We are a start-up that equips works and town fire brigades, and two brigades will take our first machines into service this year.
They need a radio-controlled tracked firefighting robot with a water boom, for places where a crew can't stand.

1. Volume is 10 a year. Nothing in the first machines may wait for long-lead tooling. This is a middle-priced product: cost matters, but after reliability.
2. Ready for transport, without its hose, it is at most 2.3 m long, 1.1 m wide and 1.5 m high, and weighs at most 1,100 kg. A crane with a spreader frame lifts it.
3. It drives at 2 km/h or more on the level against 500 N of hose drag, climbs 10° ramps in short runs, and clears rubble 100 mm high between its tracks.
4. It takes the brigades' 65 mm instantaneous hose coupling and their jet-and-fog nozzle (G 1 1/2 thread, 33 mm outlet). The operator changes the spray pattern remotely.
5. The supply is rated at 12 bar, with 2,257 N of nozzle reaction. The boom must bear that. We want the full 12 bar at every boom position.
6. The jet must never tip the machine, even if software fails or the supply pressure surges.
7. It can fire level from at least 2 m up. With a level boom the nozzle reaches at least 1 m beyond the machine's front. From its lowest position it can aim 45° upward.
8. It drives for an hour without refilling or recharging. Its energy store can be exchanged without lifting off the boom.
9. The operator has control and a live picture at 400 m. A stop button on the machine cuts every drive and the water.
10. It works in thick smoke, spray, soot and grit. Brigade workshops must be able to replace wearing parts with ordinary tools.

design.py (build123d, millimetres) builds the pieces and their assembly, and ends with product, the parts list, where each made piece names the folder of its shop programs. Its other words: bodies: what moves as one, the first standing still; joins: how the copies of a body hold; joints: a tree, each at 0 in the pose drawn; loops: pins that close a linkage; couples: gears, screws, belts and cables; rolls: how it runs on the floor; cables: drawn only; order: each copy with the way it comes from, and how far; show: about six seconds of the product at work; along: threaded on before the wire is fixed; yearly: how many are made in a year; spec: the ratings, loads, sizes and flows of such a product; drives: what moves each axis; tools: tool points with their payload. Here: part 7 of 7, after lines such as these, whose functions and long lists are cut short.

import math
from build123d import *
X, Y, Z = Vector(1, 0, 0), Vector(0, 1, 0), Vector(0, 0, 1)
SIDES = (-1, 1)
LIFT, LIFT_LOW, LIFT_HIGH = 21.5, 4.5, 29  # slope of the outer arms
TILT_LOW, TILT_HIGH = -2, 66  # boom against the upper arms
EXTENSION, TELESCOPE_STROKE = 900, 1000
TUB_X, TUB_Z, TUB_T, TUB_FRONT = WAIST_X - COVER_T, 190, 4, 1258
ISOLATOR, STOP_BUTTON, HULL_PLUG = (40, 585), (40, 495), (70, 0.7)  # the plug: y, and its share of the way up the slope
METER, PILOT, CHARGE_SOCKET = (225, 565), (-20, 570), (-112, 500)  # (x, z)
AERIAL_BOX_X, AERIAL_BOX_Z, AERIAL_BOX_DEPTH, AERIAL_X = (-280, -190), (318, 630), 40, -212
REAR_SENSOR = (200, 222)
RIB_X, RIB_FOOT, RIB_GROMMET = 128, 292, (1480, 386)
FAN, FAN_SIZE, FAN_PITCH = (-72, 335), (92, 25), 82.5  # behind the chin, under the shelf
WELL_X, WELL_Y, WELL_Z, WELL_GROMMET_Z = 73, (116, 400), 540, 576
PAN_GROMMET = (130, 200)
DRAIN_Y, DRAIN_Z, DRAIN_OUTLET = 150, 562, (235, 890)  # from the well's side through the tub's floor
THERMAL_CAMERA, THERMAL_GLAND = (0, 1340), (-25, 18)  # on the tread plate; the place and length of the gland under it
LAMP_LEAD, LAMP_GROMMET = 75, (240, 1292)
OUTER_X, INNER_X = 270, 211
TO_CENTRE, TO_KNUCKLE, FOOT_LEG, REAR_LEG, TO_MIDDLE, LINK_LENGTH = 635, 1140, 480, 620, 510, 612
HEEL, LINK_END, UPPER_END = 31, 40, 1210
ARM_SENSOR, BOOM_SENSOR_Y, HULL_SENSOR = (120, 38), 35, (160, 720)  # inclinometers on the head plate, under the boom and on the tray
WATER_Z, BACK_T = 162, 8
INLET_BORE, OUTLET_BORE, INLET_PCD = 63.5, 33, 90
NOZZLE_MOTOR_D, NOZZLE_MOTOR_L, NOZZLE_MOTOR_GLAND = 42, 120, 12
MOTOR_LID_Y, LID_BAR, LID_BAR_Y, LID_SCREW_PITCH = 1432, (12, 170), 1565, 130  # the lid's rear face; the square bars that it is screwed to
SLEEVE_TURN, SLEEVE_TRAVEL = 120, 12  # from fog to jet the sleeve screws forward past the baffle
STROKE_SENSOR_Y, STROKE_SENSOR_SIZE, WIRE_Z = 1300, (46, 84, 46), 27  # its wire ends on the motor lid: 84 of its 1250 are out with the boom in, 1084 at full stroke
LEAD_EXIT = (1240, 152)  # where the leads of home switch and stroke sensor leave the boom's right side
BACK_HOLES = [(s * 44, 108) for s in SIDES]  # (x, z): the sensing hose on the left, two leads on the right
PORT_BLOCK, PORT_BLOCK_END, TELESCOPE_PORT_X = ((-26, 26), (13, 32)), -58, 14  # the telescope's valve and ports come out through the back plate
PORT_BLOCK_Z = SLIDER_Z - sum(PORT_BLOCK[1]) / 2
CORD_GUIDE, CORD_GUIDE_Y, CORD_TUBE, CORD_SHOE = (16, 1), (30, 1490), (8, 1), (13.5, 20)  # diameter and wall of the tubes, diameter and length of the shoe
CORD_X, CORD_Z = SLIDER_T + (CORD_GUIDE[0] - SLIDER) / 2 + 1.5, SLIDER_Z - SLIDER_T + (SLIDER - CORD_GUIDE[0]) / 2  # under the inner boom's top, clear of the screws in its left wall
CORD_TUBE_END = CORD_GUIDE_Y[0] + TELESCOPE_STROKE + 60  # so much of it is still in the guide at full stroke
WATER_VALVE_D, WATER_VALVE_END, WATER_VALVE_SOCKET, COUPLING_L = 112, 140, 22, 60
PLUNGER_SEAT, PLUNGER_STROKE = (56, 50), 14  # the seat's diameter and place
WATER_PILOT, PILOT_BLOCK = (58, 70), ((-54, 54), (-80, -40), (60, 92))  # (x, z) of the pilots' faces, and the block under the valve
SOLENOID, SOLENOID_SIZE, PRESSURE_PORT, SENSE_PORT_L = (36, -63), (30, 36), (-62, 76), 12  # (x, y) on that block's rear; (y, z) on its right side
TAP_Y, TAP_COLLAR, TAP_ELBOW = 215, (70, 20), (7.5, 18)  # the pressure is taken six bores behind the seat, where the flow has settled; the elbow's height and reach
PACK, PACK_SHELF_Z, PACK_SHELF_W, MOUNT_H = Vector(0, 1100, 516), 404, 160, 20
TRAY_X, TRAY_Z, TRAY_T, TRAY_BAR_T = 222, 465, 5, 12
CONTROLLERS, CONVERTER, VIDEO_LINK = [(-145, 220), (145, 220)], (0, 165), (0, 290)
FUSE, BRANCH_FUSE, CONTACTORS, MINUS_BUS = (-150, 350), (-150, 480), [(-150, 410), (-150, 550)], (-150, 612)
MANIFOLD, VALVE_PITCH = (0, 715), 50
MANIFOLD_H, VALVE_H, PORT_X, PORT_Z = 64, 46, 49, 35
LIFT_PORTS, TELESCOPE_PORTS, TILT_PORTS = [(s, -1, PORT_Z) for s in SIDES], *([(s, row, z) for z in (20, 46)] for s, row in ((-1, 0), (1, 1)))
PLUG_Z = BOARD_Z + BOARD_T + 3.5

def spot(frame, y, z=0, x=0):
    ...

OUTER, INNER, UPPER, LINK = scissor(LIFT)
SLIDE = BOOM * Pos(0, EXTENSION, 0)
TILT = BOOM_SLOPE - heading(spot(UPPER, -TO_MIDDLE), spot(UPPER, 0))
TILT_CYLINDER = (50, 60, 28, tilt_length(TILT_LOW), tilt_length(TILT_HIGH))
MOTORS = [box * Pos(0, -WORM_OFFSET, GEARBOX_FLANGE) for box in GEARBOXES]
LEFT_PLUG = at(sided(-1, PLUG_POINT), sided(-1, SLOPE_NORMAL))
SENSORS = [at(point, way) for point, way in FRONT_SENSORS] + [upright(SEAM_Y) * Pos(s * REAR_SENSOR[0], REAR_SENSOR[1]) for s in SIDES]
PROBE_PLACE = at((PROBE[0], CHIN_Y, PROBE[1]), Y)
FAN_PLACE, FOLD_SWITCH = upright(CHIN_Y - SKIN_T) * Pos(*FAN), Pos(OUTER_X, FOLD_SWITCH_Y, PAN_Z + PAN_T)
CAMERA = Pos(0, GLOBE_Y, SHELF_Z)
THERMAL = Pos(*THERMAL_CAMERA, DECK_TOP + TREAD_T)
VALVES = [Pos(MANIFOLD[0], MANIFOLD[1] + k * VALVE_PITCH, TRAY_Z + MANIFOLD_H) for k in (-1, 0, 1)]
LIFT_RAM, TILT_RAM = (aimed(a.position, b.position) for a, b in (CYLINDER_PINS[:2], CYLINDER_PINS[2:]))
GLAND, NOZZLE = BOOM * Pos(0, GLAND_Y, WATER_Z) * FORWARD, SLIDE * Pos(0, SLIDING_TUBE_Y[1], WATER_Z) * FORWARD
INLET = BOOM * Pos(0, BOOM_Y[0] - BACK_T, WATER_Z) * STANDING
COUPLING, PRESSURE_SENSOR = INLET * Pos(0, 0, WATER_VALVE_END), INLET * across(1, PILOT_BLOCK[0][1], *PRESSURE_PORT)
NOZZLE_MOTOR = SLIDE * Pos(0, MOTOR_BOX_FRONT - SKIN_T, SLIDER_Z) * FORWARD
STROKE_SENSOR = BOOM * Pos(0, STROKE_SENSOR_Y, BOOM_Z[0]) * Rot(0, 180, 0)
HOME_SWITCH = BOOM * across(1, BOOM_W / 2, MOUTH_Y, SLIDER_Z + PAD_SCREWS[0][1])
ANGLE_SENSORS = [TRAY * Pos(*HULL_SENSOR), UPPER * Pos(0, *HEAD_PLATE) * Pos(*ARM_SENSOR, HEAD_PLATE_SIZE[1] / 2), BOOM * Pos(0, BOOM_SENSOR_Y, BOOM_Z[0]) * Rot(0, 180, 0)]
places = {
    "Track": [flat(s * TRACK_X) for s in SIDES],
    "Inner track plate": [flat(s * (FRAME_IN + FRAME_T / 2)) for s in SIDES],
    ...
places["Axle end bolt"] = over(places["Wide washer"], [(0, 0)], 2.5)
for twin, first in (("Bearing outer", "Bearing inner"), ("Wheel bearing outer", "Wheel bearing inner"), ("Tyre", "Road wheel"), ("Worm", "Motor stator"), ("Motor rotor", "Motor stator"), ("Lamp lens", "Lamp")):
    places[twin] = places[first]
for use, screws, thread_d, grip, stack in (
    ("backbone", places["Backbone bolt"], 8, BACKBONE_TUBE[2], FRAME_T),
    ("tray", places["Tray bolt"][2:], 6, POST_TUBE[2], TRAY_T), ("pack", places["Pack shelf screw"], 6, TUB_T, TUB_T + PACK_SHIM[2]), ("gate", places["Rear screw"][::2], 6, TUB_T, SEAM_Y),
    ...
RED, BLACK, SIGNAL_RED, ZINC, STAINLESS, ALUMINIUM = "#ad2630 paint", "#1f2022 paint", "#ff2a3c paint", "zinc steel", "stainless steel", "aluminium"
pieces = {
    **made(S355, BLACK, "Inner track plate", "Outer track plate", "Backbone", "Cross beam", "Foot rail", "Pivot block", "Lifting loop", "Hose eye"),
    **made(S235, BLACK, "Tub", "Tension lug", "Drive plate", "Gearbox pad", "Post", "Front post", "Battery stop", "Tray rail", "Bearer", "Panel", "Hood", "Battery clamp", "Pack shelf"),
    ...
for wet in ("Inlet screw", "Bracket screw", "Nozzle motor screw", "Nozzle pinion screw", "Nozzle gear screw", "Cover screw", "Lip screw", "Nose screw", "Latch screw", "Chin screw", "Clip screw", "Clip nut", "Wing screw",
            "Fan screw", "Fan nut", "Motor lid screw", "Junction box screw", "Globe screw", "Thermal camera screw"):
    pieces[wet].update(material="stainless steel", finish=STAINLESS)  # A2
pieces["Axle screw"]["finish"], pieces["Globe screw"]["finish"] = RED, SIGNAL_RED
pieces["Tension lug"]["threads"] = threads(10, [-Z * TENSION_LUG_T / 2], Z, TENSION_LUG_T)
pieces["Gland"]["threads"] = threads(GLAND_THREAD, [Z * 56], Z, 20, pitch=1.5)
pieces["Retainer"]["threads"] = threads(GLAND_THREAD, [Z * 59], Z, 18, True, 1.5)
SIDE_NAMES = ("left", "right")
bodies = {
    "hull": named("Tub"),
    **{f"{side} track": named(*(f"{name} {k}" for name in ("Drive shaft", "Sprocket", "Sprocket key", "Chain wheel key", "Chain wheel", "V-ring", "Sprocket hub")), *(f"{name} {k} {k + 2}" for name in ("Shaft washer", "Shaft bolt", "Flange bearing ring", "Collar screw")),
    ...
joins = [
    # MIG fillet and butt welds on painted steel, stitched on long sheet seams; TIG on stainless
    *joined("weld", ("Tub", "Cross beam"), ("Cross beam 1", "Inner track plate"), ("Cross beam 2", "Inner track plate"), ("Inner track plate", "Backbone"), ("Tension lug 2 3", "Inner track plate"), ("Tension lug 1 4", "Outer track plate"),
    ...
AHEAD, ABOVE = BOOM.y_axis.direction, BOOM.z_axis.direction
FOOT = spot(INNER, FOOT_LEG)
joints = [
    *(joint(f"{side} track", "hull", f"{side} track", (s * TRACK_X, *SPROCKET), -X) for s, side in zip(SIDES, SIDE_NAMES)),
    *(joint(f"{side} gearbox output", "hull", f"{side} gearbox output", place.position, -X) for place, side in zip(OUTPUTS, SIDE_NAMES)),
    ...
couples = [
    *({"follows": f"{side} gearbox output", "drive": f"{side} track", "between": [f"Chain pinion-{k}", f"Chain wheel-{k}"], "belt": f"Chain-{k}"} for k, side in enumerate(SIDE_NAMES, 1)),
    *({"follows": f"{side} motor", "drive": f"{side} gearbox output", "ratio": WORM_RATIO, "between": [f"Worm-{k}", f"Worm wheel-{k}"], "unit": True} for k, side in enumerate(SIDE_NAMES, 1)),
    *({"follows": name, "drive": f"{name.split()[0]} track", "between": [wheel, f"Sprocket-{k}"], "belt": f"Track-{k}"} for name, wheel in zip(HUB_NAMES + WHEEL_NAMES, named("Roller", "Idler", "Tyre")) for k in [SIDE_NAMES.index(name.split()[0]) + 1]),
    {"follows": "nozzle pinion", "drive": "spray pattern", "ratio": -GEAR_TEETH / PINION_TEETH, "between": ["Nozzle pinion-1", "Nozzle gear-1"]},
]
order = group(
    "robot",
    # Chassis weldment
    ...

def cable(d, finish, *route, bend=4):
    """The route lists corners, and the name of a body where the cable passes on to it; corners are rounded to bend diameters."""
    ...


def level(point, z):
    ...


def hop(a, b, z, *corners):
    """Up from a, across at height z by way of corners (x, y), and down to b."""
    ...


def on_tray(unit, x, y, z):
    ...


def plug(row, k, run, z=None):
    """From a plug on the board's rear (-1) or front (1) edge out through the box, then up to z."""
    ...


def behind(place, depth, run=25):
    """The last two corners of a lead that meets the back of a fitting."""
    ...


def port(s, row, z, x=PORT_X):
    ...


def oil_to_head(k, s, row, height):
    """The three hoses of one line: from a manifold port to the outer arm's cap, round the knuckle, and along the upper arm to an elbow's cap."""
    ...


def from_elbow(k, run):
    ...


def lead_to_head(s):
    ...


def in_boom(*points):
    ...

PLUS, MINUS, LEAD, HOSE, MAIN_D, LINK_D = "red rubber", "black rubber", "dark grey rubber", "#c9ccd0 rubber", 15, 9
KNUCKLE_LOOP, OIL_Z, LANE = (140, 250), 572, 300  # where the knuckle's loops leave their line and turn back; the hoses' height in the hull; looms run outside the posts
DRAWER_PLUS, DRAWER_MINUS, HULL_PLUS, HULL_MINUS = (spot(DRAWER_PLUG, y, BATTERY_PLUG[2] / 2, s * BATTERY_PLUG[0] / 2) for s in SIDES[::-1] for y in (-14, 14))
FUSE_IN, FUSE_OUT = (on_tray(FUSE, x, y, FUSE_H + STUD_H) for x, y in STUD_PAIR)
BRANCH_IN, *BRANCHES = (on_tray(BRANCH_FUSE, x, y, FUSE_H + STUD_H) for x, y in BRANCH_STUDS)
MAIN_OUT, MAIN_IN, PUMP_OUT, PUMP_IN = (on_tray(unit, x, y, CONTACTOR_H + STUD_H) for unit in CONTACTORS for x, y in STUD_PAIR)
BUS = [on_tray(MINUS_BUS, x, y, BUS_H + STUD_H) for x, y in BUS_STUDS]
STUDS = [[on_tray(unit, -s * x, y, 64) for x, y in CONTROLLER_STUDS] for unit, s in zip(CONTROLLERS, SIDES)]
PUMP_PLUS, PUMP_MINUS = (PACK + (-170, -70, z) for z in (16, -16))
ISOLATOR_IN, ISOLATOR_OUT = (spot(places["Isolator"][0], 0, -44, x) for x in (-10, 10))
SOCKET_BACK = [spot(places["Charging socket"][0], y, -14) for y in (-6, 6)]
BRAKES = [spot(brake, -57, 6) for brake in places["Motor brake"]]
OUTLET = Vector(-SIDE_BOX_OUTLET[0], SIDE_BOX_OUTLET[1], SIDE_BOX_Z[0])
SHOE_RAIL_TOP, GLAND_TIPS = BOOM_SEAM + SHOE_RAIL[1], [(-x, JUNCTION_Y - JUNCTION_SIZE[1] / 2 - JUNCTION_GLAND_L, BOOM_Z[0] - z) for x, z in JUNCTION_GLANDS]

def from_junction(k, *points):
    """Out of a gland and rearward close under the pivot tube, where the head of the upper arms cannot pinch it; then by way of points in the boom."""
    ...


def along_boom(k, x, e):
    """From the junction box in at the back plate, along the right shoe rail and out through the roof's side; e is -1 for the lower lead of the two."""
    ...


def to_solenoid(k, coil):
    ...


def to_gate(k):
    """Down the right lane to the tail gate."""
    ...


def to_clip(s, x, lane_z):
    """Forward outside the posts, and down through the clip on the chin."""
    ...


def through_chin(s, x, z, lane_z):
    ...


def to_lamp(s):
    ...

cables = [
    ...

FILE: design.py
    cable(MAIN_D, MINUS, HULL_MINUS, HULL_MINUS - X * 55, (-147, 54, 330), (-242, 52, 420), (-242, 52, 510), (-242, BUS[0].Y, 510), BUS[0], bend=3.2),
    cable(MAIN_D, PLUS, ISOLATOR_OUT, (-242, ISOLATOR[0], 545), (-242, FUSE[1], 545), FUSE_IN, bend=3.2),
    cable(MAIN_D, PLUS, FUSE_OUT, MAIN_IN),
    cable(MAIN_D, PLUS, MAIN_OUT, BRANCH_IN),
    cable(LINK_D, PLUS, *hop(BRANCHES[0], STUDS[0][3], 597)),
    cable(LINK_D, PLUS, *hop(BRANCHES[1], STUDS[1][3], 597, (STUDS[1][3].X, BRANCHES[1].Y))),
    cable(LINK_D, PLUS, BRANCHES[2], PUMP_IN),
    cable(LINK_D, PLUS, PUMP_OUT, (PUMP_PLUS.X, 700, PUMP_OUT.Z), (PUMP_PLUS.X, 800, PUMP_PLUS.Z), PUMP_PLUS),
    cable(LINK_D, MINUS, BUS[1], (PUMP_MINUS.X, 700, PUMP_MINUS.Z), PUMP_MINUS),
    cable(LINK_D, MINUS, *hop(BUS[2], STUDS[0][2], 612)),
    cable(LINK_D, MINUS, BUS[3], BUS[3] + (24, 0, 50), BUS[3] + (24, 0, 109), (STUDS[1][2].X, BUS[3].Y, 612), level(STUDS[1][2], 612), STUDS[1][2]),
    *(cable(8, colour, stud, level(stud, 560), (s * (212 - 12 * k), 380, 560), (s * (212 - 12 * k), gland.Y - 34 - 12 * k, gland.Z), gland - Y * (34 + 12 * k), gland)
      for s, studs, motor in zip(SIDES, STUDS, MOTORS) for k, (stud, colour) in enumerate(zip(studs, (PLUS, MINUS))) for gland in [spot(motor, -64, 150, s * (16 - 32 * k))]),
    cable(5, PLUS, SOCKET_BACK[0], SOCKET_BACK[0] + Y * 40, (-80, 112, 515), (-80, FUSE[1] - 10, 515), on_tray(FUSE, 34, -10, 44)),
    cable(5, MINUS, SOCKET_BACK[1], SOCKET_BACK[1] + Y * 50, (-212, 110, 495), (-212, BUS[0].Y - 20, 495), BUS[0]),
    # Control, from the board's rear edge
    cable(5, PLUS, *plug(-1, 0, 50), on_tray(FUSE, 34, 5, PLUG_Z)),
    cable(5, LEAD, *plug(-1, 1, 45), (60, 345, 485), (60, CONVERTER[1] + 20, 485), on_tray(CONVERTER, 34, 20, 20)),
    cable(5, LEAD, *plug(-1, 2, 22, 520), (-60, 345, 515), (-60, CONTROLLERS[0][1], 500), on_tray(CONTROLLERS[0], 55, 0, 35)),
    cable(5, LEAD, *plug(-1, 3, 28, 528), (-100, 326, 528), (-LANE, 326, 528), (-LANE, 130, 470), *behind(LEFT_PLUG, 18)),
    cable(5, LEAD, *plug(-1, 4, 40, 523), (-100, 320, 522), (-LANE - 10, 320, 522), (-LANE - 10, 130, 495), *behind(places["Stop button"][0], 40, 30)),
    cable(5, LEAD, *plug(-1, 5, 22), *((WELL_X + 15, y, z) for y, z in ((383, 530), (383, 562), (440, 562))), (-PAN_GROMMET[0] + 20, 440, 562), *lead_to_head(-1), spot(UPPER, -UPPER_END - 90, 70, -120), "outer boom", *from_junction(5, (-50, -70, 0), (-100, -95, 10))[:0:-1]),
    cable(4, LEAD, *plug(-1, 6, 32, 542), (OUTER_X, 373, 542), *behind(FOLD_SWITCH, 18)),
    cable(5, LEAD, *plug(-1, 7, 22, OIL_Z + 14), *lead_to_head(1), spot(UPPER, -UPPER_END - 90, 50, 140), "outer boom", *from_junction(6, (0, -72, -8), (100, -90, 0))[:0:-1]),
    cable(5, LEAD, *plug(-1, 8, 40), on_tray(CONTROLLERS[1], -19, 84, PLUG_Z)),
    cable(4, LEAD, *plug(-1, 9, 22, 530), (215, 340, 530), (215, 115, 530), *behind(places["Meter"][0], 14, 20)),
    cable(4, LEAD, *plug(-1, 10, 22, 524), (221, 344, 524), (221, 62, 524), (PILOT[0] + 30, 62, 524), *behind(places["Pilot lamp"][0], 16, 20)),
    cable(4, LEAD, *to_gate(0), (225, 72, 290), (-185, 72, 290), (-REAR_SENSOR[0], 58, 275), *behind(SENSORS[2], 36, 17)),
    cable(4, LEAD, *to_gate(1), (225, 62, 280), *behind(SENSORS[3], 36, 22)),
    # On the boom, from the junction box
    *(cable(4, LEAD, *to_solenoid(k, coil)) for k, coil in zip((0, 8), places["Water solenoid"])),
    cable(3.5, LEAD, *from_junction(1, (CORD_X - 4, -70, 30), (CORD_X - 4, -70, 70), (CORD_X, -70, CORD_Z), (CORD_X, CORD_TUBE_END, CORD_Z)),
          "inner boom", spot(SLIDE, CORD_GUIDE_Y[1] + 13, CORD_Z, CORD_X), *behind(NOZZLE_MOTOR, NOZZLE_MOTOR_L + NOZZLE_MOTOR_GLAND, 14)),  # in the guide it is a spiral cord 12 across that takes the stroke
    cable(4, LEAD, *in_boom(GLAND_TIPS[2], (0, BOOM_SENSOR_Y + 12, GLAND_TIPS[2][2]))),
    cable(4, LEAD, *along_boom(3, 31, -1), *in_boom((70, LEAD_EXIT[0] - 35, 100), (70, LEAD_EXIT[0] - 35, 9)), *(spot(STROKE_SENSOR, -STROKE_SENSOR_SIZE[1] / 2 - y, STROKE_SENSOR_SIZE[2] / 2) for y in (53, 16)), bend=3.2),
    cable(4, LEAD, *along_boom(4, 46, 1), *in_boom((88, LEAD_EXIT[0], 82)), spot(HOME_SWITCH, -12, 28, -22), bend=3.2),
    cable(4, LEAD, *from_junction(7, (24, -44, -50)), "upper arms", spot(UPPER, -1140, 58, 50), *(spot(ANGLE_SENSORS[1], 0, z, -20) for z in (60, 22))),
    cable(4, LEAD, *from_junction(9, (52, -68, 6), (122, -116, 40)), *(spot(PRESSURE_SENSOR, 0, z) for z in (70, 48))),
    cable(1, STAINLESS, *in_boom((0, STROKE_SENSOR_Y + STROKE_SENSOR_SIZE[1] / 2 + 6, WIRE_Z)), "inner boom", spot(SLIDE, MOTOR_LID_Y, WIRE_Z)),  # the stroke sensor's wire
    # Control, from the board's front edge
    cable(5, MINUS, *plug(1, 0, 22, 520), (-90, 592, 520), BUS[3]),
    *(cable(5, LEAD, *plug(1, 1 + k, 34 + 6 * k, 532 - 6 * k), (-65 - 6 * k, 589 + 6 * k, 532 - 6 * k), (-65 - 6 * k, unit[1], 500), on_tray(unit, 33, 0, 35)) for k, unit in enumerate(CONTACTORS[::-1])),
    *(cable(5, LEAD, *plug(1, 3 + k, 22, 592), *((36 + 8 * k, y, 592) for y in (620, valve.position.Y)), spot(valve, 0, VALVE_H + 17, 12)) for k, valve in enumerate(VALVES)),
    cable(5, LEAD, *plug(1, 6, 22, 586), (64, 620, 586), (106, 700, 586), (106, 770, 574), (106, 815, 574), (BRAKES[0].X, 822, 574), BRAKES[0] - Y * 18, BRAKES[0]),
    cable(5, LEAD, *plug(1, 7, 16, 592), (76, 620, 592), (113, 700, 592), (113, 770, 574), (113, 825, 574), BRAKES[1] - Y * 18, BRAKES[1]),
    cable(4, LEAD, *plug(1, 8, 22, 603), (30 - LANE, 577, 603), *to_clip(-1, 0, 568), *(spot(FAN_PLACE, 20, FAN_SIZE[1] / 2, -FAN_SIZE[0] / 2 - x) for x in (30, 0))),
    *(cable(5, LEAD, *plug(1, 9 + k, 30, 603), (s * (LANE - 50), 585, 603), *to_lamp(s)) for k, s in enumerate(SIDES)),
    *(cable(5, LEAD, *plug(1, 11 + k, 40 - 8 * k, 560), *through_chin(1, s * 6, -3, 560 - 6 * k), *((s * (RIB_X + e * 30), RIB_GROMMET[0] + e * 10, RIB_GROMMET[1]) for e in SIDES), *behind(SENSORS[k], 36, 30)) for k, s in enumerate(SIDES)),
    cable(5, LEAD, *plug(1, 13, 60), *(spot(ANGLE_SENSORS[0], y, 15) for y in (-50, -12))),
    cable(5, LEAD, *plug(1, 14, 22, 530), (LANE - 40, 577, 530), *to_clip(1, 0, 548), *behind(PROBE_PLACE, 20, 30)),
    # Radio and video
    cable(4, LEAD, on_tray(CONVERTER, 0, 37, 18), on_tray(VIDEO_LINK, 0, -50, 18)),
    cable(4, "blue rubber", on_tray(VIDEO_LINK, -34, 10, 18), on_tray(VIDEO_LINK, -50, 10, 18), (-50, 296, 523), (-250, 296, 523), *((-LANE - 8, y, z) for y, z in ((296, 533), (640, 558), (1262, 558), (1262, 600))),
          *((-LAMP_GROMMET[0], LAMP_GROMMET[1] + 8, z) for z in (600, 680)), *behind(THERMAL * Pos(0, THERMAL_GLAND[0]), THERMAL_GLAND[1], 42)),  # to the thermal camera, beside the left lamp's lead
    cable(4, LEAD, on_tray(VIDEO_LINK, -34, -30, 18), on_tray(VIDEO_LINK, -60, -30, 18), (-60, 120, 530), (AERIAL_X, 120, AERIAL_BOX_Z[1] - 70), (AERIAL_X, -AERIAL_BOX_DEPTH / 2, AERIAL_BOX_Z[1] - 70), spot(places["Aerial"][0], 0, -10)),
    cable(5, "blue rubber", on_tray(VIDEO_LINK, -34, 25, 18), on_tray(VIDEO_LINK, -72, 25, 18), (-85, 312, 533), (-LANE, 312, 533), *through_chin(-1, -4, 5, 562), *behind(CAMERA * Pos(-4, 0), -3, 43)),
    cable(4, LEAD, on_tray(CONVERTER, -34, 20, 20), on_tray(CONVERTER, -70, 20, 20), (-70, 304, 533), (-LANE, 304, 533), *through_chin(-1, 4, 5, 554), *behind(CAMERA * Pos(4, 0), -3, 43)),
    cable(8, "#9a9c9e rubber", spot(places["Receiver"][0], -40, 50, -45), level(OUTLET, 500), level(OUTLET, 440), OUTLET + (-30, -40, -115), spot(LEFT_PLUG, 0, 100), spot(LEFT_PLUG, 0, 66)),  # a coiled lead
    # Oil and water
    *(cable(10, MINUS, PACK + (s * 16, -74, -26), on_tray(MANIFOLD, s * 16, 89, PORT_Z)) for s in SIDES),
    *(cable(10, MINUS, port(s, row, z), port(s, row, z, 88), (s * 88, 600, TRAY_Z + z), (s * 88, 600, WELL_GROMMET_Z), (s * 5.5, 480, WELL_GROMMET_Z), (s * 5.5, WELL_Y[1] - 35, WELL_GROMMET_Z),
            "lift barrel", *(spot(LIFT_RAM[0], y, 69, s * 10) for y in (84, 60))) for s, row, z in LIFT_PORTS),
    *(hose for ports in (TELESCOPE_PORTS, TILT_PORTS) for k, place in enumerate(ports) for hose in oil_to_head(k, *place)),
    *(cable(10, HOSE, *from_elbow(1 - k, 40), spot(UPPER, -1255 - 30 * k, -55 - 65 * k, -90), *in_boom((10 + 20 * k, -190 - 20 * k, -70 - 50 * k), *((s * TELESCOPE_PORT_X, y, PORT_BLOCK_Z) for y in (-165, PORT_BLOCK_END - 22))), bend=10) for k, s in enumerate(SIDES)),
    *(cable(10, HOSE, *from_elbow(3 - k, 60), spot(UPPER, -1260, -60 - 30 * k, 30), spot(UPPER, -1110, -190 - 15 * k, -s * 10), "tilt barrel", *(spot(TILT_RAM[0], y, 69, -s * 10) for y in (125, 54)), bend=10) for k, s in enumerate(SIDES)),
    cable(10, MINUS, "tilt barrel", *(spot(TILT_RAM[0], TILT_CYLINDER[1] / 2 + y, z) for y, z in ((12, 94), (12, 130), (65, 200), (65, TILT_CYLINDER[3] - 60), (15, TILT_CYLINDER[3] - 60)))),
    cable(18, "light grey rubber", (WELL_X - 6, DRAIN_Y, DRAIN_Z), (WELL_X + 30, DRAIN_Y, DRAIN_Z), (LANE + 15, DRAIN_Y, 552), (LANE + 15, DRAIN_OUTLET[1] - 60, 490), (*DRAIN_OUTLET, 450), (*DRAIN_OUTLET, TUB_Z - 4), bend=3.1),
    cable(6, "blue rubber", "outer boom", spot(INLET, BACK_HOLES[0][1] - WATER_Z, PILOT_BLOCK[2][0] - SENSE_PORT_L, BACK_HOLES[0][0]),
          *in_boom((BACK_HOLES[0][0], -20, BACK_HOLES[0][1]), *((-TAP_COLLAR[0] / 2 - TAP_ELBOW[0], y, WATER_Z) for y in (35, TAP_Y - TAP_ELBOW[1])))),  # brings the settled pressure to the pilots and the transmitter
    cable(62, "#b8434a rubber", "outer boom", spot(COUPLING, 0, COUPLING_L), spot(COUPLING, 0, COUPLING_L + 210), "hull", (-35, -270, 900), (-50, -490, 31), (-300, -1300, 31), bend=3.2),
]


product = {
    "name": "MyBOT-X tracked firefighting robot",
    "yearly": 10,
    "pieces": pieces,
    "bodies": bodies,
    "joins": joins,
    "joints": joints,
    "loops": [
        {"between": ["hull", "inner arms"], "type": "slot", "at": FOOT, "axis": X, "along": Y},
        {"between": ["short links", "upper arms"], "at": spot(LINK, LINK_LENGTH), "axis": X},
        {"between": ["lift rod", "inner arms"], "at": LIFT_RAM[1].position, "axis": X},
        {"between": ["tilt rod", "outer boom"], "at": TILT_RAM[1].position, "axis": X},
    ],
    "couples": couples,
    "drives": [
        *({"joint": f"{side} track", "by": [f"Motor stator-{k}", f"Motor rotor-{k}"], "rated": 78, "peak": 230, "speed": 438, "brake": True} for k, side in enumerate(SIDE_NAMES, 1)),
        {"joint": "lift", "by": ["Lift barrel-1", "Lift rod-1"], "rated": 10000, "peak": 11500, "speed": 1.3, "brake": True},  # a cylinder's brake is its load-holding valve
        {"joint": "boom tilt", "by": ["Tilt barrel-1", "Tilt rod-1"], "rated": 3000, "peak": 3400, "speed": 5, "brake": True},
        {"joint": "telescope", "by": ["Telescope barrel-1", "Telescope rod-1"], "rated": 9500, "peak": 10700, "speed": 65, "brake": True},
        {"joint": "water valve", "by": ["Water valve-1", "Water valve plunger-1"], "rated": 490, "peak": 2900, "speed": 7},  # 2 and 12 bar on the plunger
        {"joint": "spray pattern", "by": ["Nozzle motor-1", "Nozzle motor shaft-1"], "rated": 6, "peak": 12, "speed": 50},
        {"joint": "camera pan", "by": ["Camera base-1", "Camera yoke-1"], "rated": 0.3, "peak": 0.4, "speed": 60},
        {"joint": "camera tilt", "by": ["Camera yoke-1", "Camera head-1"], "rated": 0.3, "peak": 0.4, "speed": 60},
    ],
    "tools": [{"on": "Nozzle sleeve-1", "at": (NOZZLE * Pos(0, 0, 220)).position, "payload_kg": 15}],  # the water in the boom and the hanging hose
    "rolls": {"along": Y, "wheels": [["left outer wheel", "Tyre-1"], ["right outer wheel", "Tyre-4"]], "driven_by": "left outer wheel"},
    "cables": cables,
    "order": order,
    "show": [
        {"move": {"water valve": PLUNGER_STROKE, "telescope": -EXTENSION, "boom tilt": -20, "lift": LIFT_LOW - LIFT}, "seconds": 1.5},
        {"move": {"left track": 360, "right track": 360, "camera pan": 60}, "seconds": 1.2},
        {"move": {"lift": LIFT_HIGH - LIFT, "boom tilt": TILT_HIGH - TILT, "camera tilt": 40}, "seconds": 1.8},
        {"move": {"water valve": 0, "telescope": TELESCOPE_STROKE - EXTENSION, "spray pattern": SLEEVE_TURN, "camera pan": 0}, "seconds": 1.2},
        {"move": {"lift": 0, "boom tilt": 0, "telescope": 0, "spray pattern": 0, "camera tilt": 0}, "seconds": 1.3},
    ],
    "spec": {
        "grams": 910000,
        "volts": 24,
        # A level jet would push the robot over backward from 15 bar at the nozzle when folded, and from 8.6 bar when fully raised. Whatever the hose brings, the water valve's
        # spring pilots hold the boom at 6 bar (1130 N; raised, 2700 against 3880 N m), and at 11 bar (2580 against 3510 N m) only while the fold switch feeds the second solenoid; no software has a part in that.
        # The valve stands shut when the line is charged, and opens only as far as its setting asks. As a second guard the controller drops the water if the pressure that it reads,
        # with the three angles and the stroke, leaves a margin under 1.2. Boom and waterway are built for the full 12 bar.
        "loads": [{"on": "Nozzle body-1", "newtons": 2257, "way": -AHEAD}, {"in": "Fixed tube-1", "bar": 12}, {"in": "Sliding tube-1", "bar": 12}],  # the rated reaction of the jet
        "flows": [{"of": "water", "bar": 12, "in": spot(COUPLING, 0, COUPLING_L - 8), "out": spot(NOZZLE, 0, 182), "open": {"water valve": 0}, "shut": {"water valve": PLUNGER_STROKE}, "bore": OUTLET_BORE}],
    },
}
